Subject: Riderless tea trimmer on rails, 30 a year

Dear all,

We equip tea estates, and a growers' cooperative has asked us for a rail-guided trimmer that works a hedge with nobody riding or steering it. Labour is short, and one person must be able to look after several machines. We expect to take 30 a year, at no more than €14,000 each.

The site is fixed. Rows stand 1,800 mm apart. The growers lay their own rails in the furrows: 40 mm square steel tube at 1,800 mm centres, tops 70 mm above the ground, falling by up to 5 %. Please add one trial length a side with end stops, up to 15 kg each. The hedge tops are trained to an arc of 1,400 mm radius.

We need a cut at least 1,250 mm wide, with the crown anywhere from 650 to 950 mm above the ground, through stems up to 6 mm. A 100 m row should take five minutes. The return run should reach 0.7 m/s, with the teeth at least 50 mm above the fresh cut. Clippings must not stay on the hedge; drop them beside the rails. In the plucking season the same machine carries two full bags, 50 kg in all.

Four people lift it from row to row, so keep it under 170 kg without rails. It travels on a trailer deck 2.6 m square. It works six-hour shifts in rain, sap and dust, often before daylight, and may stop only for fuel and routine care. Electrics should be 12 V, like the estate's other machines.

It must stop by itself at the row's end. One red button must stop travel, blades and anything else that turns.

Regards,
Field equipment purchasing

# The design

**What the row asks for**

- Speed: 100 m in 300 s is 0.33 m/s.
- Push, with 150 kg of machine and 50 kg of bags: slope 200 × 9.81 × 0.05 = 98 N, rolling at 3 % 59 N, blade drag taken as 200 N. Together 357 N.
- Energy: 357 N × 0.33 m/s = 118 W. At 60 % efficiency that is 16 A at 12 V, or about 98 Ah a shift.

**Decisions**

1. **Two side frames, tied by the part that lifts.** Each frame has a beam, two posts and a top bar. A carriage slides on the four posts and its arches join the frames. A fixed bridge would have to clear the rear arch at full lift (1,381 + 355 = 1,736 mm on the frame), so the posts, which end at 1,280 mm, would grow by over 400 mm.

2. **Aluminium tube.** The frame uses 13.5 m of 40 × 40 × 2.5 tube. In 6063 it weighs 1.0 kg/m. In steel it weighs 2.9 kg/m, which adds 26 kg and takes the machine to 176 kg, over the limit.

3. **The frame leans 3° nose down.** The tray behind the cutter therefore rises toward the rear, away from the hedge.

4. **Plain wheels, with side rollers on the rail.** Near rollers of 70 mm leave 1 mm at each flank and steer. Far rollers of 60 mm leave 6 mm, so an uneven gauge doesn't jam the machine.

5. **Height by hand wheel.** Height changes between rows, not during a run. Two Tr16 × 4 screws do it; motors, gearboxes and drivers would spend money that the price needs elsewhere. The return lift happens every run, so it is separate: two electric cylinders raise only the head, by 80 mm.

6. **Two blades moving against each other.** A blade with its yoke weighs about 1.4 kg. Alone, at 10 mm throw and 168 rad/s, it would shake the head with 1.4 × 0.010 × 168² = 395 N. Two opposed eccentrics largely cancel this. At 1,600 turns a minute the machine advances 12.5 mm a turn, half the 25 mm tooth height.

7. **Two engines, each with a fan.** Air from 17 nozzles sweeps the clippings back. An impeller of 150 mm at 8,000 r/min has a tip speed of 63 m/s and gives about 1.2 × 63² / 2 = 2.4 kPa. With one fan at the near end, the 65 mm duct bore would feed 14 nozzles of 20 mm bore. For 47 m/s at each, the air in it must reach 14 × 20² × 47 / 65² = 62 m/s, which uses up that pressure. A second fan at the crown feeds the far half. The near engine also drives the blades through 20:100 teeth.

8. **A V over the rear of the tray.** Clippings run up a ramp and over a rubber apron onto the tray. Two walls, 40° off square, turn them out at the sides; leaf slides up to a friction of tan 40° = 0.84.

9. **Generator plus a small battery.** A battery alone, drained to half, would need about 200 Ah of lead-acid. A 40 A charging generator with 36 Ah covers the 16 A. A rack behind the roof would use much of the deck's spare 0.3 m and hang the generator's 15 kg over a metre behind the rear posts, so generator and battery hang outside the side frames.

**Each motion: need against supply**

- Travel: 357 N needed. Two gearmotors give 12 N m each on 60 mm radius, 400 N in all. Chain pull is 12 / 0.0244 = 490 N, taken by two plates on the rear fork.
- Lift: with bags, an estimated 166 kg hangs on two screws, 0.81 kN each. 810 N × 7 mm × tan 14° = 1.4 N m, or 27 N at the handle before sleeve friction. The lead angle of 5.2° locks itself.
- Head raise: the heavier near side needs an estimated 510 N with dry guides; its cylinder gives 750 N.
- Head pitch, ±5°: 200 N of drag, 160 mm above the pivot, makes 32 N m. Two M10 knobs at 200 mm, hand-tightened to about 1.5 kN each, hold 2 × 1,500 × 0.2 × 0.2 = 120 N m at a friction of 0.2.
- Blades: the engine gives 9 N m at the crank and the near fan takes about a quarter. The remaining 7 N m over two throws of 10 mm is 350 N at mid stroke. A green 6 mm stem at 5 N/mm² needs 140 N.

**How the pieces are made at 30 a year**

- Frames, arches, head frame: sawn or bent tube and laser-cut plate, welded. This needs jigs but no press tools, which serves the price.
- Tray, roof, deflector, control box: laser-cut and folded or rolled sheet.
- Ducts and sleeve bushes: nylon powder printing, so sockets and fins need no mould.
- Fan casings and impellers: investment-cast A356. The casings carry the engines, so their seats are milled and their halves dowelled.
- Cradles: sand-cast A356.
- Blades: spring steel, laser-cut, rolled to the arc, hardened and ground.
- Gear case, cover and yoke case: milled 6061, with bearing seats bored.
- Crank, pinion and wheel: 42CrMo4, with ground seats.
- Hood: tarpaulin on bent rods, clamped by battens.
- Trial rail: galvanised 40 × 40 × 2 tube on feet 1,100 mm apart. A 600 N wheel gives 45 N/mm² and about 1 mm of sag.

Bought: engines, clutch, gearmotors with brakes, cylinders, screws with nuts, generator, battery, bearings, chains, drivers, relays, switches, lamp, tank.

**Cables and stopping**

- Cables leave the box's underside and hang in loops for the lift. Coiled cords serve the head and cylinders.
- Sensors on the near frame see the rail stops 400 mm ahead.
- The red button drops the contactor, so the brakes close. It also springs the throttles shut and earths both magnetos. A torn head cord stops the engines too.
- The generator's engine would run on inside its casing. A relay on its shelf, closed when its coil is dead, therefore earths that magneto too; the generator charges only while the main switch is on and the button is out.

**Assembly**

1. Lay the rails. Weld the side frames; fit wheels, rollers, motors and chains.
2. Weld the carriage; fit bushes, tray, deflector, roof and hood. Lower it over the posts.
3. Fit screws, nuts, top bars and head arms, then hand wheels and cylinders.
4. Build the head on the bench: gear case, upper blade, crank, lower blade, yoke case, pinion, wheel, cover, fans, engines, ducts. Bring it in from the front and pin it.
5. Bolt the relay to the generator's shelf. Hang generator and battery; fit the control box and cables.

**Service**

- For sharpening, unscrew the yoke case, lever it off at its two notches and take out the ten blade bolts; with the eccentrics pointing along the row, the blades then come down.
- Sliders and both rooms of the cutter drive have grease nipples.

**Check against the brief**

- Gauge, rail and 1,400 mm arc: met; the frames stand 1,800 mm apart, the rollers clear a 40 mm rail by 1 and 6 mm, and the blades are rolled to 1,400 mm.
- Cut width: met, 1.37 m between the outer teeth's centres for 1.25 m asked.
- Crown height: met, about 570 to 1,055 mm, which spans 650 to 950 mm.
- 6 mm stems: to be tested; the force covers two at once.
- Row time and return: met, 0.78 m/s available; they need 0.33 and 0.7 m/s.
- Teeth clear on return: met, about 66 mm under the outer teeth, where 50 mm is the least. The tray doesn't rise with the head and clears the cut by only about 13 mm at its front.
- 5 % slope: motor force met, 400 N against 357 N. Grip is worst without bags: 318 N on 736 N needs a friction of 0.43 if the rear wheels carry half the weight. Their true share has to be worked out and the grip tested on wet rail; if they slip, the front wheels must be driven too.
- Bags: missed. One hoop carrying all 490 N sees 490 × 1.61 / 4 = 197 N m, 137 N/mm². As a straight beam it would also sag about 43 mm, so the bags must stand toward the rear, where the tray lies higher above the cut. But behind the V, 0.67 m² of tray lies on average 0.23 m under the roof, which makes 0.67 × 0.23 = 0.15 m³; leaf packed to an estimated 200 kg/m³ needs 50 / 200 = 0.25 m³. Before release, a place for two full bags has to be worked out, and with it a strap for each, anchored to the tubes along the tray's edges. Then the load is to be tested, above all on the 1 mm tray sheet.
- Mass: 150 kg by estimate, to be weighed. Trial rail: met, about 12 kg a side of the 15 kg allowed.
- Trailer deck: met, 2.36 × 2.30 m on 2.6 m square.
- 12 V: met; battery, motors, cylinders, lamp and relays all run on it. Six-hour shift: met for current, with 40 A charged against 16 A for travel and about 11 A for cylinders, lamp, throttle and relays; the blades want oil every hour or two.
- One person for several machines: not shown; the time that oiling, fuelling and setting take on each has to be worked out.
- Clippings, weather, the lamp's light before dawn and row-end stop: to be tested. The growers' own rails need stops like the trial rail's at both ends of every row, for which the buyer must be asked.
- Red button: to be tested for travel, which the contactor stops, for blades and fans, whose two engines share one relay, and for the generator's engine, which has its own.
- Price: not costed; before release it must be, against the €14,000. Hand lift, welded stock and printed ducts serve it.

One weak spot must go before release: the head frame may resonate near 20 and 27 Hz, inside the blades' range, so the first machine must be run up slowly and watched. The blades work at 1,600 / 60 = 26.7 Hz, so the head frame must be braced until both resonances lie well above that; how much bracing, and its weight, has to be worked out. The model still lacks this bracing, and a place for the bags with their straps and anchors. One I accept: the two hand wheels must be turned alternately, a few turns at a time.

design.py (build123d, millimetres) builds the pieces and their assembly, and ends with product, the parts list, where each made piece names the folder of its shop programs. Its other words: bodies: what moves as one, the first standing still; joins: how the copies of a body hold; joints: a tree, each at 0 in the pose drawn; stops: copies that meet at the end of a range; loops: pins that close a linkage; couples: gears, screws, belts and cables; cables: drawn only; order: each copy with the way it comes from, and how far; show: about six seconds of the product at work; stands: false if it is held, hung or bolted down; mounted: what a wall, door or bench holds; bends: pressed aside as the other moves; carries: the load of its use; yearly: how many are made in a year; spec: the ratings, loads, sizes and flows of such a product; drives: what moves each axis; tools: tool points with their payload. Part 1 of 7:

FILE: design.py
"""Rail-guided, riderless tea trimmer: two side frames on rails, a lift carriage between them, and an arched cutting head."""

from functools import cache
from math import acos, asin, atan2, copysign, cos, degrees, hypot, pi, radians, sin, sqrt, tan

from build123d import *


# Stock sections: width, height, wall
FRAME_TUBE = (40, 40, 2.5)
LIGHT_TUBE = (40, 40, 2)
SLEEVE_TUBE = (50, 50, 2.5)
BRACKET_TUBE = (30, 50, 2.5)
MAST_TUBE = (30, 40, 2)
POST_TUBE = (30, 30, 2)
ARM_TUBE = (25, 25, 2)
SMALL_TUBE = (20, 20, 2)
FLAT_TUBE = (20, 40, 2)
SPINE_TUBE = (60, 20, 2)
TUBE_EDGE = 2
BAR_EDGE = 0.5  # battens and struts are flat bar with rounded edges
CLEAR = {3: 3.4, 4: 4.5, 5: 5.5, 6: 6.6, 8: 9, 10: 11}  # clearance holes, ISO 273
TAPPER, TAPPER_PILOT, TAPPER_CLEAR = 4.2, 3.3, 4.5
CLINCH_HOLE, STANDOFF_HOLE = 8.7, 4.2
CRUSH_TUBE, CRUSH_HOLE, WASHER_T = (12, 1.5), 12.2, 1.6  # sleeves where M8 bolts pass through hollow sections
SLIM_TUBE, SLIM_HOLE = (10, 1.5), 10.2  # the same for M6
KEY_HOLE = 11  # it lets the head of an M6 cap screw through the near wall of a tube
TIE_MOUNT, TIE_SEAT = (22, 15, 6), 2  # screw-on saddles for the cables' ties
TOP_BAR_TIES_Y, BRACKET_TIE_X, LEG_TIE_Z, HANDLE_TIE_Z = (20, 565), 745, 970, 865
LEAD_IN = 0.5
PRESS, BEARING_FIT, SLIP = 0.02, 0.01, 0.01  # on the diameter

# Track
GAUGE = 1800
SIDE = GAUGE / 2
SIDES = (-1, 1)  # near, far
RAIL_START, RAIL_LENGTH, RAIL_TOP = -1300, 3600, 70  # one length of the row's rail
FOOT_T, FOOT_WIDE, FOOT_TOP, FOOT_SPAN, FOOT_PEG = 3, 36, 60, 170, 11  # the feet lie across the rail, with a hole for a ground peg on each side of it
FOOT_COUNT, FOOT_PITCH = 4, 1100
STOP_T, STOP_WIDE, STOP_WING, STOP_TOP = 12, 44, 60, 260  # they stand at the row's ends; the rear ones turn their wings outward, away from the skirts
STOP_FOOT, STOP_VENT = 60, 32  # the window lets air and zinc through the rail

# Side frames; heights count from the frame's zero, which lies DATUM under the rail's top at the front posts
NOSE_DOWN, DATUM = 3, 52
TUBE = FRAME_TUBE[0]
POST_PITCH = 620
POSTS_Y = (0, POST_PITCH)
BEAM_Y, BEAM_TOP = (-160, 965), 200  # it runs through the rear fork, and its tail meets the rail's stop
POST_TOP = 1280
TOP_BAR_Y = (-20, 760)
PLUG_SIDE, PLUG_LONG = 35, 25  # welded in and dressed flush
STOP_PIN_D, STOP_PIN_LONG = 8, 50
FORK_T, FORK_WIDE, BAR_BEND = 4, 70, 3
FRONT_FORK_Y, FRONT_FORK_LOW = (-255, -115), 104
REAR_FORK_LONG, REAR_FORK_LOW = 150, 36
FRONT_AXLE_Y, REAR_AXLE_Y = -232, 845
FORK_WEB_LOW, FORK_WEB_IN = 15, 6  # two webs in each fork tie its cheeks to the beam
GUARD_T, GUARD_HIGH, GUARD_Y, GUARD_Z = 4, 25, (-330, -235), 183
WHEEL_D, HUB_D, WHEEL_WIDE = 120, 100, 40
TYRE_FLAT, STRETCH = 0.3, 0.97  # how far a tyre gives under the weight, and the bore of a rubber part against its seat
AXLE_D, AXLE_COLLAR, HUB_RELIEF, AXLE_THREAD = 20, 25, 36, 20
DRIVE_AXLE_X, AXLE_PASS, AXLE_SPACER, INSERT_X, SET_SCREW_Z = (-57, 76), 30, (26, 20.5), FORK_WIDE / 2 + 1, 6
AXLE_KEY, HUB_KEY_LONG, SPROCKET_KEY_LONG, SHAFT_KEYWAY, HUB_KEYWAY = 6, 32, 16, 3.5, 2.8  # DIN 6885
FLANGE_BOLTS, FLANGE_HOLE, FLANGE_NUT_HOLE = 71, 10, 10.5  # flange bearing unit UFL004 on M8 screws
CHAIN_PITCH, SPROCKET_TEETH, CHAIN_LINKS = 9.525, 16, 60  # ISO 606 06C
CHAIN_CENTRES = (CHAIN_LINKS - SPROCKET_TEETH) / 2 * CHAIN_PITCH
SPROCKET_R = CHAIN_PITCH / 2 / sin(pi / SPROCKET_TEETH)
SPROCKET_X, SPROCKET_LONG, CHAIN_X = 58, 18, 73
GEAR_HEAD, MOTOR_D, MOTOR_TOP = 90, 85, 543
MOTOR_PLATE_T, MOTOR_PLATE_TOP, MOTOR_SLOT = 6, 335, 6  # the gear head hangs between two plates
MOTOR_BOLTS = [(x, z) for x in (-32, 32) for z in (199, 251)]
COVER_T, COVER_WIDE, COVER_X, COVER_DEEP, COVER_Z = 1.5, 100, 82, 37, (-36, 280)
COVER_SCREWS_Z, COVER_SPACER_D = (85, 115), 12
PLUG_BOX_Z, PLUG_BOX_SCREWS = 222, 96
SENSOR_SCREWS, FRONT_SENSOR_Y, REAR_SENSOR_Y = 20, -296, 942
ROLLER_D, FAR_ROLLER_D, ROLLER_HIGH, ROLLER_LIP, ROLLER_X = 70, 60, 24, 6, 56
ROLLER_STATIONS = ((-85, 60), (735, 17))  # y, and the underside of the foot
ROLLER_LEG_TOP, ROLLER_FOOT_T, ROLLER_FOOT = 195, 15, (54, 38)
ROLLER_SPACER = (15, 16, 10.2)
LEG_RIB, LEG_RIB_T, LEG_RIB_Y = (16, 110), 4, 11
CIRCLIP_GROOVE, CIRCLIP_T, CIRCLIP_SLOT = 31.4, 1.2, 1.3  # DIN 472 for a 30 mm bore
BEARINGS = {6001: (12, 28, 8, 17.1), 6004: (20, 42, 12, 27), 6200: (10, 30, 9, 16.4), 6201: (12, 32, 10, 18.4), 6807: (35, 47, 7, 39)}  # bore, outside, width, inner ring

# Lift
SCREW_Y, SCREW_D, SCREW_LEAD, SCREW_LOW, SCREW_END, SCREW_PASS = 160, 16, 4, 665, 47, 29  # Tr16 x 4, ISO 2904
CUP_D, CUP_HIGH, CUP_SPIGOT = 38, 19, 22
CUP_RIM, CUP_GROOVE, CUP_DRAIN = 4, 33.7, 3  # DIN 472 for a 32 mm bore holds the bearing down, and rain leaves through the circlip's gap
SPIGOT_TAIL, SPIGOT_GROOVE, SPIGOT_PLAY = 3, 21, 0.2  # DIN 471 for a 22 mm shaft holds the cup from under the top bar
HAND_WHEEL_D, HAND_WHEEL_PIN_Z = 130, 13
NUT_D, NUT_LONG, NUT_FLANGE, NUT_PCD, NUT_SINK = 28, 44, (48, 12), 38, 5
NUT_PAD_T, NUT_PAD_LONG = 10, 64
SLEEVE = SLEEVE_TUBE[0]
SLEEVE_Z = (480, 900)
BUSH_FLANGE, BUSH_LONG, BUSH_PLAY = 4, 36, 0.8
LIFT_DOWN, LIFT_UP = -135, POST_TOP - SPIGOT_TAIL - SLEEVE_Z[1] - NUT_PAD_T - NUT_FLANGE[1]
LOCK_Z, LOCK_BOSS = 675, (32, 20)
LOCK_PAD, LOCK_HOLE = (23.6, 4.5), 24  # the pad keeps the knob's stud from denting the post
EYE_T, EYE_D, EYE_HOLE, EYE_REACH, EYE_FOOT, EYES_AT = 6, 50, 30, 35, 30, ((-18, 497), (638, 850))  # two lashing eyes on the near sleeves

# Carriage
RAILS_Z = (SLEEVE_Z[0] + SLEEVE / 2, SLEEVE_Z[1] - SLEEVE / 2)
ARCH_X, ARCH_FOOT = 800, 850
FRONT_ARCH_TOP, FRONT_ARCH_KNEE, ARCH_MITRE = 1287, 1037, 22.5
REAR_ARCH_TOP, BRACE_REACH, STAY_REACH, STAY_D = 1381, 130, 240, 8
GUSSET_T, GUSSET = 4, (105, 70)
SADDLE_T, SADDLE_LONG = 2, 120
SPINE_Y, SPINE_TOP, SPINE_SCREWS_Y, SPINE_SCREW_X = (-160, 660), 945, (-140, 120, 380, 640), 24
MOUTH_D, MOUTH_LONG = 20, 1060
SPINE_COPE = 6  # the spine's front end reaches this far round the mouth bar, so that the seam closes on all sides
SPINE_START = SPINE_Y[0] - SPINE_COPE
STRINGER_X, STRINGER_TOP = 845, 520
TRAY_FRONT, PANEL_LONG, PANEL_T = -180, 800, 1
PANEL_EDGE_X, PANEL_EDGE_Y, PANEL_HOOP_Y, PANEL_HOOP_A = 832, (40, 300, 760), 10, 14
HOOP_TURN, HOOP_HEEL = 29, 80
HOOD_T, HOOD_REAR, HOOD_INNER, HOOD_FOOT = 1, 985, 16, 812  # coated tarpaulin
HOOD_BOW, HOOD_BOW_ROWS, HOOD_BOW_PLAY = (10,), (1, 3), 0.3  # two bows a side carry it
BATTEN_T, BATTEN_WIDE, BATTEN_END = 2, 12, 20  # battens clamp its edges
HOOD_SEAM, HOOD_TILT = 650, 27  # its tails are sewn on over the rear bows; the front panels lie on their chord on the pad
HOOD_ROWS = (  # y, crest x and z, shoulder x and z; the first and the last lie beyond the front panels' edges
    (-210, 330, 951, 585, 946),
    (30, 365, 968, 612, 952),
    (330, 420, 1000, 660, 965),
    (650, 450, 1014, 688, 963),
    (980, 450, 1002, 696, 946),
)
ROOF_T, ROOF_Z, ROOF_FLAT, ROOF_R, ROOF_TURN, ROOF_SLOPE = 1.2, 924, 430, 700, 33, 160
ROOF_Y, ROOF_NOTCHES, ROOF_LIP = (955, 1620), ((1, 280, 1150), (2, 105, 1220)), 70
TAIL_ROWS, TAIL_EAVES_R = ((670, 0), (765, 0.14), (860, 0.49), (ROOF_Y[0], 1)), 40  # y, and how far the hood's tails have come down to the roof
ROOF_BATTEN_Y, ROOF_BATTEN_WIDE, ROOF_BATTEN_SCREWS = 970, 20, ((0, 90), (0, 280), (1, 60), (1, 255))  # it clamps them on the roof's front edge
BOWS_Y, BOW_END, ROOF_SCREW_X, ROOF_SCREW_S = (1170, 1400), 100, 250, 20
SHIELD_T, SHIELD_LEAN, SHIELD_BOLTS_Y, SHIELD_BOLT_S, SHIELD_LIP = 2, 13, (1330, 1590), 45, 45
SHIELD_UP, SHIELD_DOWN, SHIELD_FRONT, SHIELD_REAR = 275, 490, (1225, 1090), (1615, 1720)
FAR_SHIELD_UP, FAR_SHIELD_FRONT = 340, 1150
SKIRT_Y, SKIRT_Z, SKIRT_SCREW_Z = (1040, 1420), (210, 535), 505
DEFLECTOR_T, DEFLECTOR_A, DEFLECTOR_REAR, DEFLECTOR_GAP = 1.5, 40, 1380, 4  # a nose and two walls in a V turn the cuttings out through the side windows
DEFLECTOR_TAB, DEFLECTOR_SCREWS_U, DEFLECTOR_SCREWS_Z = (450, 555, 22), (490, 540), (600, 730)
DEFLECTOR_STEP_A = 12  # degrees round the roof's shoulder, where a wall steps down to pass under the front bow
NOSE_R, NOSE_LAP, NOSE_SCREWS_Z = 10, (525, 560), (720, 860)
NOSE_TOP = ((0, 940), (130, 942), (240, 946), (350, 938), (420, 926))  # along the wall, and z: its top follows the hood's tails
LAMP_X, LAMP_ARM_X, LAMP_BOLT_X = -300, (-330, -15), -45
STRAP_X, STRAP_WIDE, STRAP_T = 130, 20, 1.5
CRADLE_SIZE, CRADLE_R, WINDOW_SIZE, WINDOW_R = (480, 460), 45, (380, 330), 20
CRADLE_DEEP, CRADLE_WALL, CRADLE_EDGE, CRADLE_DRAFT, CRADLE_BOSS = 56, 5, 12, 2, 18
CRADLE_BOLT_Y, CRADLE_BOLT_Z = 95, (RAILS_Z[1] - RAILS_Z[0]) / 2
CRADLE_PEGS, PEG_D, PEG_LONG = ((-205, 195), (-205, -195), (175, -197), (185, 190)), 24, 22
NEAR_CRADLE_Y, FAR_CRADLE_Y = 290, 440
FAR_SPACER = (25, 45)
BATTERY, BATTERY_AT = (129, 238, 165), (-995, 258, 580)
TRAY_T, TRAY_LIP, TRAY_ROOM, TRAY_LEG = 3, 55, 18, 22
HOLD_DOWN, HOLD_ROD = (3, 24), 200
GENERATOR, GENERATOR_Z, GENERATOR_FEET, SHELF_T = (230, 340, 270), 948, (170, 260), 5
GENERATOR_SEAMS = (38, 235)  # between its base, its casing and its top cover
SHELF_LIP, SHELF_BOLT_Z, SHELF_STRUT, STRUT_KNEE = 50, -35, (5, 30), 28  # two struts prop the shelf on the lower side rail
SHELF_RELAY_Z = -36  # the relay that stops the generator sits on the inside of the shelf's leg

# Head raise and pitch
GUIDE_D, GUIDE_Y, GUIDE_THREAD = 20, -55, 20
BRACKET_X = (730, 965)
GUIDE_Z = (SLEEVE_Z[0] + BRACKET_TUBE[0], ARCH_FOOT)
SLIDER_SIDE, SLIDER_LONG, SLIDER_BUSH = 40, 140, (26, 20)
ROD_WIPER_T = 4  # a wiper at each end of a slider keeps its grease in and the sap out
RAISE, CYLINDER_X, CYLINDER_LOW, CYLINDER_D, CYLINDER_EYE = 80, 950, 620, 38, 12
LUG_T, LUG_WIDE, ARM_END_T = 10, 42, 4
ARM_Y, ARM_Z, TOP_ARM_D, TOP_ARM_WALL, TOP_ARM_Z = (-410, -75), 545, 28, 2, 590
PIVOT_Y, CLAMP_Y, PITCH_RANGE = -385, -185, 5
PIVOT_D, PIVOT_PLAY, PIVOT_HEAD, PIVOT_LONG = 12, 0.06, (18, 4), 34

# Head
ARC_Z, BLADE_R, BLADE_Y = -695, 1400, -364
BLADE_T, BLADE_WIDE, BLADE_GAP, BLADE_END = 2.5, 36, 0.1, 31
TEETH, TOOTH_PITCH, TOOTH_HIGH, TOOTH_ROOT, TOOTH_TIP, TOOTH_BEVEL, TOOTH_LAND = 42, 35, 25, 16, 8, 45, 0.2
THROW, CRANK_TURN = 10, 45  # half of the 20 mm stroke, and where the crank stands
BLADE_BOLTS = [6.5 * (k - 4.5) for k in range(10)]  # degrees along the arc
BLADE_BUSH, BLADE_SLOT = (9, 18, 2, 6.4), (32, 9.3)
RING_D, RING_LIP, RING_PLAY = 55, (44, 1), 0.08  # a hardened ring round each eccentric's bearing runs between the ground lands of its yoke
YOKE_T, YOKE_SIZE, YOKE_SLOT, YOKE_LAND, YOKE_SINK = 5, (74, 96, 25), (57, 79, 27), 25, 6.75
YOKE_SCREWS, YOKE_PINS, YOKE_PIN_D = [(x, y) for x in (-28, 28) for y in (-32, 32)], ((-16, -42), (16, 42)), 4  # the pins drive the blade
PLATE_T, PLATE_END, PLATE_SCREWS = 2, 30.5, [8 * (k - 3.5) for k in range(8)]
PLATE_R = BLADE_R + BLADE_T + BLADE_GAP
BACKBONE_R, BACKBONE_Y, BACKBONE_END = PLATE_R + PLATE_T + FLAT_TUBE[0] / 2, -268, 80
BACKBONE_BOLTS, BACKBONE_HEEL = (15, 55), 80  # its ends run level to the end plates, and the bow's legs stand on them
HOOP_R = BACKBONE_R - PANEL_T - 0.1  # the tray lies just under the backbone's top
RAMP_T, RAMP_NOSE_Y, RAMP_END = 1.5, -352, 29.5  # the cuttings run up it and over the backbone
APRON_T, APRON_SQUEEZE, APRON_REAR, APRON_END, APRON_SLIT = 1.5, 0.3, -50, 28.8, 14  # it trails on the tray, also when the head is both raised and pitched
RAMP_R = BACKBONE_R + FLAT_TUBE[0] / 2 + APRON_T - APRON_SQUEEZE
CRANK_A = 33
BOW_R, BOW_Y = 1580, -250
HEAD_STRUT_A = 30.3  # a strut at each end of the cut ties the backbone to the bow
ENGINE_STAY_T, ENGINE_STAY_EYE, ENGINE_STAY_GAP, ENGINE_STAY_FLARE = 5, 18, 1, 14  # it ties the near fan, with its engine, to the bow
END_T, END_Y, END_TOP, END_LAP = 4, (-405, -163), 29, 8
END_X = SIDE + SLIDER_SIDE / 2
HANDLE_X, HANDLE_TOP, HANDLE_Z, HANDLE_D, HANDLE_END, GRIP_LONG = 495, 962, 940, 22, 745, 115
TANK, TANK_Y, TANK_Z, TANK_T, TANK_CRADLE_Y, TANK_WALL = (104, 245, 155), -368, 720, 3, (-425, -240), 135
TANK_BOLTS, TANK_SCREWS_Y, TANK_ROOM, HOSE_SLOT = ((-285, 745), (-255, 785)), (-395, -310), 6, (44, 16, 8, -2, 20)

# Cutter drive, about the crank's axis from the plane between the blades
MODULE, WHEEL_TEETH, PINION_TEETH, BACKLASH = 1.25, 100, 20, 0.1
PINION_AT = (72, -21)
CASE_Z = BACKBONE_R + FLAT_TUBE[0] / 2 - BLADE_R
CASE_FLOOR, CASE_HIGH, CASE_COVER_T, GEAR_WIDE, GEAR_BOSS, GEAR_HUB = 16, 42, 12, 10, 16, (24, 26)
SEAT_SINK, CRANK_CLIP_GROOVE = 4, 29.4  # DIN 472 for a 28 mm bore: the upper bearing lies between a shoulder and this circlip, and holds the crank both ways
CASE_OUTLINE = ((-78, -78, 70), (50, -78, 40), (110, -45, 30), (110, 5, 30), (50, 78, 50))
CASE_EAR, EAR_HIGH, CASE_ROOM, PINION_ROOM, SEAT_RELIEF, NUT_ROOM = 114, 28, 131, 33, 22, (24, 8)
CASE_SCREWS = [(x, y) for x in (-49, 49) for y in (-53, 53)]
COVER_DOWELS, YOKE_DOWELS, DOWEL_D = ((-71, 0), (0, -71)), ((0, -56), (0, 56)), 5
DOWEL_FLOAT = 0.5  # the first dowel of each pair meets a slot, with this much room toward the second and away from it
CASE_THREAD, DOWEL_DEEP, GREASE_AT = 15, 10, (-25, -35)
YOKE_CASE, YOKE_ROOM, YOKE_CASE_LOW, YOKE_FLOOR, BLADE_EXIT = (116, 124, 12), (98, 100, 20), -27.5, -15, (44, -8)
PRY_D, PRY_DEEP, PRY_AT = 12, 3, [(s * (YOKE_CASE[0] / 2 + 1), -s * 37) for s in SIDES]  # two notches to lever the yoke case off its dowels
YOKE_GREASE_X, WEEP_D, WEEP_AT = -22, 4, (-46, -25)  # water leaves at the room's lowest corner
ECCENTRIC_GAP, ECCENTRIC_SHOULDER, ECCENTRIC_END, ECCENTRIC_LEAD_IN = 1, (38.5, 1), 4.5, 0.3
ECCENTRIC_GROOVE, ECCENTRIC_CLIP_T, ECCENTRIC_SLOT = 33, 1.5, 1.6  # DIN 471
JOURNAL_D, SHOULDER_D, CRANK_KEY, CRANK_KEY_LONG, CRANK_KEYWAY, GEAR_KEYWAY = 12, 15, 4, 20, 2.5, 1.8  # DIN 6885
CRANK_THREAD, THREAD_RELIEF = (10, 13), (7.8, 3)
CLIP_GROOVE, CLIP_T, CLIP_SLOT = 9, 1.1, 1.15  # DIN 6799
PINION_TOP, PINION_END, PINION_NECK = 122, 13, 20
CLUTCH_END_ROOM = 1  # over the pinion's tip, so that the engine doesn't bear on it
PINION_END_ROOM = 0.2  # under its upper bearing, so that the cover doesn't clamp the balls
CLUTCH_TUBE, CLUTCH_BORE, CLUTCH_FLOOR, CLUTCH_FLANGE, CLUTCH_PCD = 68, 60, 5, (90, 8), 42
PILOT_PLAY, PILOT_LONG, CLUTCH_WAY = 0.03, 3, 16  # machined pilots and dowels line up cover, clutch housing, fan halves and engine

# Fans and duct
FAN_Z, FANS_A = 178, (-CRANK_A, -3.6)
SCROLL_R, SCROLL_TUBE, FAN_SPIGOT_X, OUTLET_X = (66, 115), (44, 70), 115, 150
FAN_WALL, FAN_HIGH, FAN_FLOOR, FAN_EYE, FAN_HOLE, FAN_PCD = 3, 19, 21, 76, 54, 76
FAN_GRILLE, FAN_BAR = (16, 27), 2.5  # rings across the eye keep fingers out
FAN_RIM, FAN_LUG_D, FAN_LUGS_A, FAN_LUG_X = 4, 14, (185, 35, 140, 228, 268), 100
FAN_LUG_Z, FAN_DOWEL_D, FAN_DOWEL_AT = (-5, 10), 4, (64, -60)  # the first lug takes the other dowel
ENGINE_Z, ENGINE_PCD, ENGINE_POST, POST_POCKET, POST_FLOOR = 40, 96, 15, 10, 5
ENGINE_PILOT, SHAFT_LONG = 83, 68  # the engine's pilot stands between the four posts, which are bored to it
IMPELLER_D, IMPELLER_HIGH, IMPELLER_BACK, IMPELLER_HUB, IMPELLER_VANES, VANE_T, SHAFT_FLAT = 150, 24, 4, 24, 12, 2.5, 4
VANE_START, VANE_LEAN, VANE_ARC = 26, 25, (-35, 87)
SEAT_T, MOUNT_T, MOUNT_HOLE, RIB_T, RIB_HIGH = 10, 5, 30, 8, 25
DUCT_R, DUCT_WALL, BELL_LONG, BELL_WALL, BELL_PLAY = 1593, 2.5, 22, 3, 0.6
BELL_SLIT, GLUE_PLAY = (2, 18), 0.5  # the slits let a clamp draw the bell shut
DUCT_Y = BLADE_Y + PINION_AT[1] - SCROLL_R[1]
HOSE_A, HOSE_LONG, HOSE_GAP, JOINT_A, JOINT_D, TIP_A, TIP_D, TIP_LONG = -11.9, 100, 25, 16.5, 62, 29, 36, 125
HOSE_BORE = 66.5
NEAR_DUCT = ((-22, 70), (-18, 70), (-15.5, 70))  # degrees along the arc, diameter
STUB_DUCT = ((-8.6, 68), (-7.2, 60), (-5.9, 44))
STUB_BAND_A, STUB_BAND_WIDE = -7.55, 12  # the band of its end cap; the cap is printed on
MID_DUCT = ((7.5, 70), (11, 68), (14, 64))
FAR_DUCT = ((19.5, 58), (23, 51), (26, 43))
DUCT_NOZZLES = ((-22.4, -19.4, -16.4), (-8.4,), (7, 10.2, 13.4), (18.2, 21.2, 24.2, 27.2))
FAN_NOZZLES = ((-45, -112), (32, -115), (108, -115))
NOZZLE_D, NOZZLE_WALL, NOZZLE_SEAT, SOCKET_D, SOCKET_LOW = 22, 1, 42, 29, 62
NOZZLE_PATH = (35, (70, 66), 33)  # the jets sweep back over the teeth and up the ramp
NOZZLE_SWIVEL = ((45, 15, 0), (0, 0, 0))  # those in front of the gear case are turned toward the crown
STAYS_A, STAY_T, STAY_HIGH, STAY_BOLTS_Y, FIN_T = (-17.9, -8, 11.8, 25.7), 4, 26, (48, 72), 5
THROTTLE_A, THROTTLE_SCREWS = -12.3, 70

# Control box, about the middle of its back
MAST_Y, MAST_TOP, MAST_ARM_Z, MAST_ARM_LONG = 720, 1635, 1590, 300
BOX, BOX_T, BOX_Z, LID_DEEP = (370, 276, 112), 1.2, 1502, 44
MAST_COVER, MAST_COVER_Z, MAST_COVER_SCREWS = (32, 210, 14), 1500, 120  # it closes the holes through which the box's screws are reached
VENT, VENT_AT, EARTH_AT = (40, 8), (-120, 74), (-50, 90)  # in the box's front wall
GASKET_T, GASKET_SIDE, GASKET_GRIP, GASKET_SQUEEZE = 4, 2.4, 8, 0.35
BOX_BOLTS = ((165, -95), (165, 88), (-125, 88))
PANEL, DIAL_T, PANEL_SCREW_IN = (352, 258), 1, 10
METERS, METER_D = ((45, 82), (122, 82)), 40
MAIN_SWITCH = (-70, 82)
TOGGLES = [(x, 0) for x in (-110, -55, 0, 55)] + [MAIN_SWITCH]
BUTTONS = [(x, -82) for x in (-145, -95, -45, 5, 55)]
SPEED_KNOB, STOP_BUTTON, STOP_HOLE, SWITCH_HOLE = (125, 0), (120, -82), 22, 12
LATCH_Y, LATCH_Z, KEEPER_Z, LATCH_SCREWS = 82, 70, 135, 10
LATCH_PIN, LATCH_OPEN, KEEPER_HIGH, KEEPER_RAMP = (20, 7.5), 90, 7.3, (2, 3)
HINGE_Z, HINGE_OFF, HINGE_REACH, HINGE_SCREWS, LID_OPEN = 113, 7, 22, 24, 120
GLANDS_X, GLAND_Z = [36 * (k - 4) for k in range(9)], 70
GLAND_D, MOTOR_GLAND_D, MOTOR_GLANDS = 16, 20, (5, 7)
BOARD, BOARD_AT, STANDOFF = (130, 90, 1.6), (-95, 2), 10
BOARD_HOLES = [(x, y) for x in (-60, 0, 60) for y in (-40, 40)]
BOARD_PLUGS = {"near": (58, 12), "far": (58, 27), "cylinders": (58, -2), "lamp": (57, -15), "supply": (57, -27), "head": (36, -37), "pendant": (12, -37), "sensors": (-14, -37), "contactor": (-35, -37),
               "panel": (-28, 37), "stop": (20, 37)}
DRIVERS, RELAY_AT, BREAKER_AT, CYLINDER_DRIVER_AT, TERMINALS_AT, FUSES_AT = ((22, 0), (102, 0)), (-115, -84), (-50, -84), (20, -84), (100, -84), (50, 88)
DRIVER_SCREWS, UNIT_SCREWS, FUSE_SCREWS = 80, 30, 54  # the fuse block's screws stand on both sides of the mast's arm
PENDANT_AT = (-1010, 35, 1165)

X, Y, Z = Vector(1, 0, 0), Vector(0, 1, 0), Vector(0, 0, 1)
BASE = (Align.CENTER, Align.CENTER, Align.MIN)


def sind(a):
    return sin(radians(a))


def cosd(a):
    return cos(radians(a))


def tand(a):
    return tan(radians(a))


def polar(r, a):
    return r * cosd(a), r * sind(a)


def ring_of(pcd, count=4, first=45):
    return [polar(pcd / 2, first + 360 * k / count) for k in range(count)]


def pair(centre, spread):
    return [(centre[0], centre[1] + s * spread / 2) for s in SIDES]


def at(point, way=Z, across=None):
    """A place whose z points along way."""
    return Location(Plane(origin=point, z_dir=way, x_dir=across))


def on_arc(a, r, y=0):
    """A place on the head's arc, a degrees from the crown, about the arc's centre."""
    return Pos(0, y, 0) * Rot(0, a, 0) * Pos(0, 0, r)


def axle_z(y):
    return DATUM - y * tand(NOSE_DOWN) + (WHEEL_D / 2 - TYRE_FLAT) / cosd(NOSE_DOWN)


def outline(*corners):
    """A face through corners (x, y); a third number rounds that corner, or chamfers it if it is negative."""
    ends, edges = [], []
    for before, here, after in zip(corners[-1:] + corners[:-1], corners, corners[1:] + corners[:1]):
        p, r = Vector(*here[:2]), here[2] if len(here) > 2 else 0
        u, v = (Vector(*before[:2]) - p).normalized(), (Vector(*after[:2]) - p).normalized()
        half = u.get_angle(v) / 2
        reach = r / tand(half) if r > 0 else -r
        ends.append((p + u * reach, p + v * reach))
        if r > 0:
            edges.append(Edge.make_three_point_arc(ends[-1][0], p + (u + v).normalized() * (r / sind(half) - r), ends[-1][1]))
        elif r:
            edges.append(Edge.make_line(*ends[-1]))
    edges += [Edge.make_line(a[1], b[0]) for a, b in zip(ends, ends[1:] + ends[:1]) if (a[1] - b[0]).length > 1e-6]
    face = Face(Wire(edges))
    return face if face.normal_at().Z > 0 else -face


def walk(start, heading, steps, left=0):
    """The edges of a path, or of its parallel to the left. A step is a length, or (degrees to the left, radius)."""
    p, edges = Vector(*start), []
    normal = lambda a: Vector(-sind(a), cosd(a))
    for step in steps:
        if isinstance(step, tuple):
            r = copysign(step[1], step[0])
            centre = p + normal(heading) * r
            edges.append(Edge.make_three_point_arc(*[centre + normal(heading + step[0] * k) * (left - r) for k in (0, 0.5, 1)]))
            heading += step[0]
            p = centre - normal(heading) * r
        else:
            q = p + Vector(*polar(step, heading))
            edges.append(Edge.make_line(p + normal(heading) * left, q + normal(heading) * left))
            p = q
    return edges


def path_through(corners, radii):
    """Start, heading and steps of a path through corners that are rounded by radii."""
    headings = [degrees(atan2(b[1] - a[1], b[0] - a[0])) for a, b in zip(corners, corners[1:])]
    turns = [(b - a + 180) % 360 - 180 for a, b in zip(headings, headings[1:])]
    reach = [0, *(r * tand(abs(t) / 2) for t, r in zip(turns, radii)), 0]
    steps = []
    for k, (a, b) in enumerate(zip(corners, corners[1:])):
        steps += [hypot(b[0] - a[0], b[1] - a[1]) - reach[k] - reach[k + 1], *zip(turns[k:k + 1], radii[k:k + 1])]
    return corners[0], headings[0], steps


def band(path, right, left):
    """The face between two parallels of a path."""
    a, b = walk(*path, right), walk(*path, left)
    face = Face(Wire([*a, *b, Edge.make_line(a[0] @ 0, b[0] @ 0), Edge.make_line(a[-1] @ 1, b[-1] @ 1)]))
    return face if face.normal_at().Z > 0 else -face


def folded(t, *corners, r=None):
    """The section of a sheet whose middle runs through corners, folded with an inner radius of r or one thickness."""
    return band(path_through(corners, [(r or t) + t / 2] * (len(corners) - 2)), -t / 2, t / 2)


def pad(face, low, high, plane=Plane.XY, mode=Mode.ADD):
    """Extrudes a face, drawn on plane, from low to high along the plane's normal."""
    extrude(plane.offset(low) * face, high - low, dir=plane.z_dir, mode=mode)


def section_pad(face, y0, y1, mode=Mode.ADD):
    """Extrudes a face, drawn in x and z, from y0 to y1."""
    pad(face, -y1, -y0, Plane.XZ, mode)


def spin(*corners, mode=Mode.ADD):
    """Revolves corners (r, z) about z."""
    revolve(Plane.XZ * outline(*corners), Axis.Z, mode=mode)


def rod(d, a, b, mode=Mode.ADD):
    """A cylinder from point a to point b."""
    with Locations(at(a, Vector(b) - Vector(a))):
        Cylinder(d / 2, (Vector(b) - Vector(a)).length, align=BASE, mode=mode)


def block(xs, ys, zs, r=0, mode=Mode.ADD):
    """A box between limits, with all edges rounded by r."""
    box = Solid.make_box(xs[1] - xs[0], ys[1] - ys[0], zs[1] - zs[0], Plane((xs[0], ys[0], zs[0])))
    add(box.fillet(r, box.edges()) if r else box, mode=mode)


def slab(w, h, r=0, x=0, y=0):
    return outline((x - w / 2, y - h / 2, r), (x + w / 2, y - h / 2, r), (x + w / 2, y + h / 2, r), (x - w / 2, y + h / 2, r))


def disc(d, x=0, y=0):
    return Face(Wire.make_circle(d / 2, Plane((x, y, 0))))


def holes(d, points, way=Z, depth=None):
    """Holes along way through everything, or to depth on each side of their points."""
    with Locations(*[at(p, way) for p in points]):
        Hole(d / 2, depth)


def holes_at(d, places, depth):
    with Locations(*places):
        Hole(d / 2, depth)


def blind(d, point, way, depth):
    """A drilled hole with its point; way looks out of it."""
    with Locations(at(point, way)):
        add(Solid.revolve(Plane.XZ * outline((0, 0), (d / 2, 0), (d / 2, -depth), (0, -depth - 0.3 * d)), 360, Axis.Z), mode=Mode.SUBTRACT)


def dowel_slot(d, dowels):
    """A slot for the first of two dowels, as wide as the dowel and pointing at the second."""
    (x, y), (u, v) = dowels
    return Pos(x, y, 0) * Rot(0, 0, degrees(atan2(v - y, u - x))) * slab(d + 2 * DOWEL_FLOAT, d, d / 2)


def tube_face(size):
    """A rectangular tube (width, height, wall), a round one (diameter, wall) or a rod (diameter) in section."""
    if len(size) == 1:
        return disc(*size)
    if len(size) == 2:
        return Face(disc(size[0]).outer_wire(), [disc(size[0] - 2 * size[1]).outer_wire()])
    return Face(slab(*size[:2], TUBE_EDGE).outer_wire(), [slab(size[0] - 2 * size[2], size[1] - 2 * size[2]).outer_wire()])


def cut_length(face, length, start=0, end=0):
    """A sawn length of a section along z; start and end are its mitres."""
    pad(face, -60 * bool(start), length + 60 * bool(end))
    if start:
        split(bisect_by=Plane((0, 0, 0), z_dir=(-tand(start), 0, 1)), keep=Keep.TOP)
    if end:
        split(bisect_by=Plane((0, 0, length), z_dir=(-tand(end), 0, 1)), keep=Keep.BOTTOM)


def tube(size, length, start=0, end=0):
    cut_length(tube_face(size), length, start, end)


def bent_length(face, path):
    """A length of a section, bent along a path in x and z."""
    line = Wire([Plane.XZ * e for e in walk(*path)])
    ahead = line % 0
    sweep(Plane(line @ 0, x_dir=Y.cross(ahead), z_dir=ahead) * face, line)


def bent_tube(size, path):
    bent_length(tube_face(size), path)


def gear_face(teeth):
    """Involute teeth of 20 degrees, the first on +x."""
    r = MODULE * teeth / 2
    base, root, tip = r * cosd(20), r - 1.25 * MODULE, r + MODULE
    roll = lambda radius: degrees(tan(acos(base / radius)) - acos(base / radius))
    half = lambda radius: degrees((pi * MODULE / 2 - BACKLASH / 2) / 2 / r) + roll(r) - roll(max(radius, base))
    radii = [root + (tip - root) * k / 5 for k in range(6)]
    edges = []
    for k in range(teeth):
        a, step = 360 * k / teeth, 360 / teeth
        edges += [
            Edge.make_spline([Vector(*polar(q, a - half(q))) for q in radii]),
            Edge.make_three_point_arc(*[polar(tip, a + s * half(tip)) for s in (-1, 0, 1)]),
            Edge.make_spline([Vector(*polar(q, a + half(q))) for q in radii[::-1]]),
            Edge.make_three_point_arc(polar(root, a + half(root)), polar(root, a + step / 2), polar(root, a + step - half(root))),
        ]
    return Face(Wire(edges))


def keyway(width, length, z, radius, depth):
    """A DIN 6885 keyway on the +x side of a shaft along z."""
    pad(slab(width, length, width / 2, 0, z), radius - depth, radius + 1, Plane.YZ, Mode.SUBTRACT)


# Track

def make_rail():
    with BuildPart() as p:
        tube(LIGHT_TUBE, RAIL_LENGTH)
    return p.part


def make_rail_foot():
    low, high, top, span = FOOT_T / 2, RAIL_TOP - TUBE - FOOT_T / 2, FOOT_TOP / 2, FOOT_SPAN / 2
    with BuildPart() as p:
        section_pad(folded(FOOT_T, (-span, low), (-top - 20, low), (-top, high), (top, high), (top + 20, low), (span, low)), -FOOT_WIDE / 2, FOOT_WIDE / 2)
        holes(FOOT_PEG, [(s * (span - 16), 0, 0) for s in SIDES])
    return p.part


def make_rail_stop():
    high, foot, edge = STOP_TOP - RAIL_TOP + TUBE, STOP_FOOT / 2, -STOP_WIDE / 2
    with BuildPart() as p:
        pad(outline((-foot, -10, 4), (foot, -10, 4), (STOP_WING, high / 2, 20), (STOP_WING, high, 10), (edge, high, 10), (edge, 2 * TUBE, 20), (-foot, TUBE + 10, 20)), -STOP_T / 2, STOP_T / 2)
        pad(slab(STOP_VENT, STOP_VENT, 4, 0, TUBE / 2), -STOP_T, STOP_T, mode=Mode.SUBTRACT)
    return p.part


# Side frames

def make_beam():
    with BuildPart() as p:
        tube(FRAME_TUBE, BEAM_Y[1] - BEAM_Y[0])
        holes(TAPPER_PILOT, [(0, TUBE / 2, REAR_SENSOR_Y + s * SENSOR_SCREWS / 2 - BEAM_Y[0]) for s in SIDES], Y, 4)
    return p.part


STOP_PIN_Z = SLEEVE_Z[0] - BUSH_FLANGE + LIFT_DOWN - STOP_PIN_D / 2


def make_post():
    with BuildPart() as p:
        tube(FRAME_TUBE, POST_TOP - BEAM_TOP)
        holes(STOP_PIN_D, [(0, 0, STOP_PIN_Z - BEAM_TOP)], Y)
    return p.part


def crush_sleeve(length, size=CRUSH_TUBE):
    with BuildPart() as p:
        tube(size, length)
    return p.part


def make_top_bar_sleeve():
    return crush_sleeve(TUBE)


def make_side_rail_sleeve():
    return crush_sleeve(SLEEVE)


def make_lamp_sleeve():
    return crush_sleeve(TUBE + ARM_TUBE[0])


def make_bracket_sleeve():
    return crush_sleeve(BRACKET_TUBE[0])


def make_backbone_sleeve():
    return crush_sleeve(FLAT_TUBE[0])


def make_cylinder_sleeve():
    return crush_sleeve(BRACKET_TUBE[1], SLIM_TUBE)


def make_guide_plate_sleeve():
    return crush_sleeve(RAMP_R - PLATE_R - PLATE_T, SLIM_TUBE)


def make_throttle_sleeve():
    return crush_sleeve(POST_TUBE[1], SLIM_TUBE)


def make_post_plug():
    with BuildPart() as p:
        cut_length(slab(PLUG_SIDE, PLUG_SIDE), PLUG_LONG)
        holes(8, [(0, 0, 0)])
    return p.part


def make_top_bar():
    with BuildPart() as p:
        tube(FRAME_TUBE, TOP_BAR_Y[1] - TOP_BAR_Y[0])
        holes(CRUSH_HOLE, [(0, 0, y - TOP_BAR_Y[0]) for y in POSTS_Y], Y)
        holes(CUP_SPIGOT, [(0, 0, SCREW_Y - TOP_BAR_Y[0])], Y)
        holes(TAPPER_PILOT, [(TUBE / 2, 0, y - TOP_BAR_Y[0]) for y in TOP_BAR_TIES_Y], X, 4)
    return p.part


def u_path(wide, t, end, back):
    """The middle of a flat bar of thickness t, bent to a U that is wide outside; its legs reach from end to the inside of its back."""
    x, top = (wide - t) / 2, back + t / 2
    return path_through(((-x, end), (-x, top), (x, top), (x, end)), (BAR_BEND * t,) * 2)


FRONT_FORK_PATH = u_path(FORK_WIDE, FORK_T, FRONT_FORK_LOW - axle_z(FRONT_AXLE_Y), BEAM_TOP - axle_z(FRONT_AXLE_Y))
REAR_FORK_PATH = u_path(FORK_WIDE, FORK_T, REAR_FORK_LOW - axle_z(REAR_AXLE_Y), BEAM_TOP - axle_z(REAR_AXLE_Y))
GUARD_PATH = u_path(FORK_WIDE + 2 * GUARD_T, GUARD_T, FRONT_SENSOR_Y - GUARD_Y[1], FRONT_SENSOR_Y - GUARD_Y[0] - GUARD_T)


def make_front_fork():
    with BuildPart() as p:
        section_pad(band(FRONT_FORK_PATH, -FORK_T / 2, FORK_T / 2), FRONT_FORK_Y[0] - FRONT_AXLE_Y, FRONT_FORK_Y[1] - FRONT_AXLE_Y)
        holes(CLEAR[10], [(0, 0, 0)], X)
    return p.part


def make_rear_fork():
    with BuildPart() as p:
        section_pad(band(REAR_FORK_PATH, -FORK_T / 2, FORK_T / 2), -REAR_FORK_LONG / 2, REAR_FORK_LONG / 2)
        holes(AXLE_PASS, [(0, 0, 0)], X)
        holes(FLANGE_NUT_HOLE, [(0, s * FLANGE_BOLTS / 2, 0) for s in SIDES], X)
        holes(CLINCH_HOLE, [(0, 0, h) for h in COVER_SCREWS_Z], X)
    return p.part


def make_fork_web():
    """About the beam's underside; it reaches up to where the fork's bends begin."""
    cheek, top, beam = FORK_WIDE / 2 - FORK_T, TUBE - (BAR_BEND - 0.5) * FORK_T, TUBE / 2
    with BuildPart() as p:
        pad(outline((-cheek, -FORK_WEB_LOW), (cheek, -FORK_WEB_LOW), (cheek, top), (beam, top), (beam, 0), (-beam, 0), (-beam, top), (-cheek, top)), -FORK_T / 2, FORK_T / 2)
    return p.part


def make_wheel_guard():
    """Its z looks forward."""
    with BuildPart() as p:
        section_pad(band(GUARD_PATH, -GUARD_T / 2, GUARD_T / 2), -GUARD_HIGH / 2, GUARD_HIGH / 2)
        holes(TAPPER_PILOT, [(FORK_WIDE / 2, 0, s * SENSOR_SCREWS / 2) for s in SIDES], X, 2 * GUARD_T)
    return p.part


def make_motor_plate():
    low, z = BEAM_TOP + FORK_T, axle_z(REAR_AXLE_Y)
    half, foot = GEAR_HEAD / 2, (FORK_WIDE - FORK_T) / 2 - BAR_BEND * FORK_T
    with BuildPart() as p:
        pad(outline((-foot, 0), (foot, 0), (half, 35, 10), (half, MOTOR_PLATE_TOP - low, 6), (-half, MOTOR_PLATE_TOP - low, 6), (-half, 35, 10)), 0, MOTOR_PLATE_T)
        for x, h in MOTOR_BOLTS:  # the slots tension the chain
            pad(slab(CLEAR[6], CLEAR[6] + MOTOR_SLOT, CLEAR[6] / 2, x, z + h - low), 0, MOTOR_PLATE_T, mode=Mode.SUBTRACT)
    return p.part


def make_idler_hub():
    seat, wide, h = BEARINGS[6004][1] - BEARING_FIT, BEARINGS[6004][2], WHEEL_WIDE / 2
    with BuildPart() as p:
        spin((seat / 2, -h, -LEAD_IN), (HUB_D / 2, -h, -1), (HUB_D / 2, h, -1), (seat / 2, h, -LEAD_IN), (seat / 2, h - wide), (HUB_RELIEF / 2, h - wide), (HUB_RELIEF / 2, wide - h), (seat / 2, wide - h))
    return p.part


def make_idler_axle():
    h, collar = FORK_WIDE / 2 - FORK_T, WHEEL_WIDE / 2 - BEARINGS[6004][2]
    r = (AXLE_D + BEARING_FIT) / 2
    with BuildPart() as p:
        spin((0, -h), (r, -h, -1), (r, -collar), (AXLE_COLLAR / 2, -collar), (AXLE_COLLAR / 2, collar), (r, collar), (r, h, -1), (0, h))
        for s in SIDES:
            blind(10, (0, 0, s * h), Z * s, AXLE_THREAD)
    return p.part


def make_idler_spacer():
    with BuildPart() as p:
        spacer(*AXLE_SPACER, (FORK_WIDE - WHEEL_WIDE) / 2 - FORK_T - 0.2)
    return p.part


def make_drive_hub():
    h = WHEEL_WIDE / 2
    with BuildPart() as p:
        spin((AXLE_D / 2, -h, -LEAD_IN), (HUB_D / 2, -h, -1), (HUB_D / 2, h, -1), (AXLE_D / 2, h, -LEAD_IN))
        block((0, AXLE_D / 2 + HUB_KEYWAY), (-AXLE_KEY / 2, AXLE_KEY / 2), (-h, h), mode=Mode.SUBTRACT)
    return p.part


def make_axle_spacer():
    with BuildPart() as p:
        spacer(*AXLE_SPACER, INSERT_X - WHEEL_WIDE / 2)
    return p.part


def make_drive_axle():
    r = (AXLE_D - SLIP) / 2
    with BuildPart() as p:
        spin((0, DRIVE_AXLE_X[0]), (r, DRIVE_AXLE_X[0], -1), (r, DRIVE_AXLE_X[1] + 2, -1), (0, DRIVE_AXLE_X[1] + 2))
        keyway(AXLE_KEY, HUB_KEY_LONG, 0, AXLE_D / 2, SHAFT_KEYWAY)
        keyway(AXLE_KEY, SPROCKET_KEY_LONG, SPROCKET_X + SPROCKET_LONG / 2, AXLE_D / 2, SHAFT_KEYWAY)
    return p.part


def tray(size, t, lips, r=None):
    """A sheet tray, size outside, on z = 0; lips: the heights at -x, +x, -y and +y."""
    x, y, inset = size[0] / 2, size[1] / 2, t + (r or t)
    flat_x, flat_y = (-x + inset * bool(lips[0]), x - inset * bool(lips[1])), (-y + inset * bool(lips[2]), y - inset * bool(lips[3]))
    side = lambda e, lip: [(e - copysign(t / 2, e), lip), (e - copysign(t / 2, e), t / 2)] if lip else [(e, t / 2)]
    relief = lambda span, a, b: (span[0] + t * bool(a), span[1] - t * bool(b))
    block(flat_x, flat_y, (0, t))
    section_pad(folded(t, *side(-x, lips[0]), *side(x, lips[1])[::-1], r=r), *relief(flat_y, *lips[2:]))
    pad(folded(t, *side(-y, lips[2]), *side(y, lips[3])[::-1], r=r), *relief(flat_x, *lips[:2]), Plane.YZ)


COVER_MID = sum(COVER_Z) / 2


def make_chain_cover():
    with BuildPart() as p:
        tray((COVER_WIDE, COVER_Z[1] - COVER_Z[0]), COVER_T, (COVER_DEEP,) * 4)
        holes(CLEAR[6], [(0, z - COVER_MID, 0) for z in COVER_SCREWS_Z])
        holes(TAPPER_PILOT, [(0, PLUG_BOX_Z + s * PLUG_BOX_SCREWS / 2 - COVER_MID, 0) for s in SIDES])
    return p.part


def spacer(d, bore, length):
    spin((bore / 2, 0), (d / 2, 0, -LEAD_IN), (d / 2, length, -LEAD_IN), (bore / 2, length))


def make_cover_spacer():
    with BuildPart() as p:
        spacer(COVER_SPACER_D, CLEAR[6], COVER_X - FORK_WIDE / 2)
    return p.part


def make_front_roller_leg():
    with BuildPart() as p:
        tube(POST_TUBE, ROLLER_LEG_TOP - ROLLER_STATIONS[0][1] - ROLLER_FOOT_T)
    return p.part


def make_rear_roller_leg():
    with BuildPart() as p:
        tube(POST_TUBE, ROLLER_LEG_TOP - ROLLER_STATIONS[1][1] - ROLLER_FOOT_T)
    return p.part


def make_roller_foot():
    inner, half = TUBE / 2 - ROLLER_X - 4, ROLLER_FOOT[1] / 2
    with BuildPart() as p:
        pad(outline((inner, -half, 3), (inner + ROLLER_FOOT[0], -half, 15), (inner + ROLLER_FOOT[0], half, 15), (inner, half, 3)), 0, ROLLER_FOOT_T)
        holes(10, [(0, 0, 0)])
    return p.part


def make_leg_rib():
    wide, high = LEG_RIB
    with BuildPart() as p:
        pad(outline((0, 0), (wide, 0), (wide, 6), (3, high), (0, high)), -LEG_RIB_T / 2, LEG_RIB_T / 2)
    return p.part


CIRCLIP_DEEP = ROLLER_LIP + BEARINGS[6200][2]

def roller(d):
    seat = BEARINGS[6200][1] / 2 - 2 * PRESS
    spin((seat, -ROLLER_HIGH, -LEAD_IN), (d / 2, -ROLLER_HIGH, -2), (d / 2, 0, -2), (seat - 3, 0), (seat - 3, -ROLLER_LIP), (seat, -ROLLER_LIP))
    rod(CIRCLIP_GROOVE, (0, 0, -CIRCLIP_DEEP), (0, 0, -CIRCLIP_DEEP - CIRCLIP_SLOT), Mode.SUBTRACT)


def make_near_roller():
    with BuildPart() as p:
        roller(ROLLER_D)
    return p.part


def make_far_roller():  # smaller, so that this side floats by 10 mm
    with BuildPart() as p:
        roller(FAR_ROLLER_D)
    return p.part


def make_roller_spacer():
    with BuildPart() as p:
        spacer(ROLLER_SPACER[0], ROLLER_SPACER[2], ROLLER_SPACER[1])
    return p.part


CUP_CLIP_Z, SPIGOT_CLIP_Z = CUP_HIGH - CUP_RIM, -TUBE - SPIGOT_PLAY - CIRCLIP_SLOT


def make_bearing_cup():
    seat, wide = BEARINGS[6201][1] - BEARING_FIT, BEARINGS[6201][2]
    floor, low, r, bore = CUP_CLIP_Z - wide, -TUBE - SPIGOT_TAIL, (CUP_SPIGOT + 2 * PRESS) / 2, SCREW_D / 2 + 1
    with BuildPart() as p:
        spin((bore, low), (r, low, -LEAD_IN), (r, 0), (CUP_D / 2, 0), (CUP_D / 2, CUP_HIGH, -LEAD_IN), (seat / 2, CUP_HIGH, -LEAD_IN), (seat / 2, floor), (seat / 2 - 3, floor), (seat / 2 - 3, floor - 1), (bore, floor - 1))
        rod(CUP_GROOVE, (0, 0, CUP_CLIP_Z), (0, 0, CUP_CLIP_Z + CIRCLIP_SLOT), Mode.SUBTRACT)
        pad(tube_face((SPIGOT_GROOVE + 6, 3)), SPIGOT_CLIP_Z, SPIGOT_CLIP_Z + CIRCLIP_SLOT, mode=Mode.SUBTRACT)
        holes(CUP_DRAIN, [(CUP_D / 2, 0, CUP_CLIP_Z + CIRCLIP_SLOT / 2)], X, 4)
    return p.part


def box_screw_holes(heights):
    for d, wall in ((CLEAR[6], -MAST_TUBE[0] / 2), (KEY_HOLE, MAST_TUBE[0] / 2)):
        holes(d, [(wall, 0, z) for z in heights], X, 4)


def make_mast():
    with BuildPart() as p:
        tube(MAST_TUBE, MAST_TOP - POST_TOP)
        box_screw_holes([BOX_Z + y - POST_TOP for _, y in BOX_BOLTS[:2]])
        holes(TAPPER_PILOT, [(MAST_TUBE[0] / 2, 0, MAST_COVER_Z + s * MAST_COVER_SCREWS / 2 - POST_TOP) for s in SIDES], X, 4)
    return p.part


def make_mast_cover():
    (wide, long, high), wall, screws = MAST_COVER, 3, pair((0, 0), MAST_COVER_SCREWS)
    with BuildPart() as p:
        pad(slab(wide, long, 6), 0, high)
        fillet(p.edges().group_by(Axis.Z)[-1], wall)
        pad(slab(wide - 2 * wall, long - 2 * wall, wall), 0, high - wall, mode=Mode.SUBTRACT)
        for x, y in screws:
            rod(TAPPER_CLEAR + 2 * wall, (x, y, 0), (x, y, high))
        holes(TAPPER_CLEAR, [(x, y, 0) for x, y in screws])
    return p.part


BOX_Y = MAST_Y + BOX_BOLTS[0][0]


def make_mast_arm():
    with BuildPart() as p:
        tube(MAST_TUBE, MAST_ARM_LONG)
        box_screw_holes([BOX_Y - BOX_BOLTS[2][0] - MAST_Y - MAST_TUBE[1] / 2])
    return p.part


# Carriage

def make_rear_sleeve():
    with BuildPart() as p:
        tube(SLEEVE_TUBE, SLEEVE_Z[1] - SLEEVE_Z[0])
    return p.part


def make_front_sleeve():
    with BuildPart() as p:
        tube(SLEEVE_TUBE, SLEEVE_Z[1] - SLEEVE_Z[0])
        holes(LOCK_HOLE, [(SLEEVE / 2, 0, LOCK_Z - SLEEVE_Z[0])], X, 5)
    return p.part


def make_lashing_eye():
    with BuildPart() as p:
        pad(disc(EYE_D, EYE_REACH), -EYE_T / 2, EYE_T / 2)
        pad(slab(EYE_REACH, EYE_FOOT, 0, EYE_REACH / 2), -EYE_T / 2, EYE_T / 2)
        holes(EYE_HOLE, [(EYE_REACH, 0, 0)])
    return p.part


def make_lock_boss():
    with BuildPart() as p:
        spacer(LOCK_BOSS[0], 10, LOCK_BOSS[1])
    return p.part


def make_lock_pad():
    with BuildPart() as p:
        spin((0, 0), (LOCK_PAD[0] / 2, 0, -LEAD_IN), (LOCK_PAD[0] / 2, LOCK_PAD[1], -LEAD_IN), (0, LOCK_PAD[1]))
    return p.part


def make_sleeve_bush():
    spigot, bore = SLEEVE - 2 * SLEEVE_TUBE[2] - GLUE_PLAY, TUBE + BUSH_PLAY
    with BuildPart() as p:
        pad(slab(SLEEVE, SLEEVE, TUBE_EDGE), 0, BUSH_FLANGE)
        pad(slab(spigot, spigot, 1), -BUSH_LONG, 0)
        chamfer(p.edges().group_by(Axis.Z)[0], LEAD_IN)
        pad(slab(bore, bore, 1.5), -BUSH_LONG, BUSH_FLANGE, mode=Mode.SUBTRACT)
        chamfer(p.faces().sort_by(Axis.Z)[-1].inner_wires()[0].edges(), 1)
    return p.part


def make_side_rail():
    start = SLEEVE / 2
    with BuildPart() as p:
        tube(SLEEVE_TUBE, POST_PITCH - SLEEVE)
        holes(SCREW_PASS, [(0, 0, SCREW_Y - start)], Y)
        holes(CRUSH_HOLE, [(0, 0, y + s * CRADLE_BOLT_Y - start) for y in (NEAR_CRADLE_Y, FAR_CRADLE_Y) for s in SIDES], X)
    return p.part


NUT_SCREWS = ring_of(NUT_PCD, 6, 30)


def make_nut_pad():
    with BuildPart() as p:
        pad(slab(SLEEVE, NUT_PAD_LONG, 4), 0, NUT_PAD_T)
        holes(SCREW_PASS, [(0, 0, 0)])
        holes(5, [(x, y, 0) for x, y in NUT_SCREWS])
    return p.part


INSIDE = SIDE - SLEEVE / 2  # the sleeves' inner faces
LEG_X = ARCH_X - TUBE / 2
KNEE_Z = FRONT_ARCH_KNEE - TUBE / 2 * tand(ARCH_MITRE)
SHOULDER_RISE = FRONT_ARCH_TOP - TUBE / 2 - KNEE_Z


def make_arch_link():
    with BuildPart() as p:
        tube(FRAME_TUBE, INSIDE - ARCH_X)
    return p.part


def make_front_arch_leg():
    with BuildPart() as p:
        tube(FRAME_TUBE, KNEE_Z - ARCH_FOOT, end=ARCH_MITRE)
        holes(TAPPER_PILOT, [(0, 0, LEG_TIE_Z - ARCH_FOOT)], Y)
    return p.part


def make_arch_shoulder():
    with BuildPart() as p:
        tube(FRAME_TUBE, SHOULDER_RISE / sind(2 * ARCH_MITRE), -ARCH_MITRE, ARCH_MITRE)
    return p.part


def make_front_arch_bar():
    with BuildPart() as p:
        tube(FRAME_TUBE, 2 * (LEG_X - SHOULDER_RISE), -ARCH_MITRE, ARCH_MITRE)
    return p.part


def make_arch_gusset():
    with BuildPart() as p:
        pad(outline((0, -25), (GUSSET[0], -25), (GUSSET[0], 5), (12, GUSSET[1], 3), (0, GUSSET[1], 3)), -GUSSET_T / 2, GUSSET_T / 2)
    return p.part


def make_rear_arch_leg():
    with BuildPart() as p:
        tube(FRAME_TUBE, REAR_ARCH_TOP - TUBE - ARCH_FOOT)
    return p.part
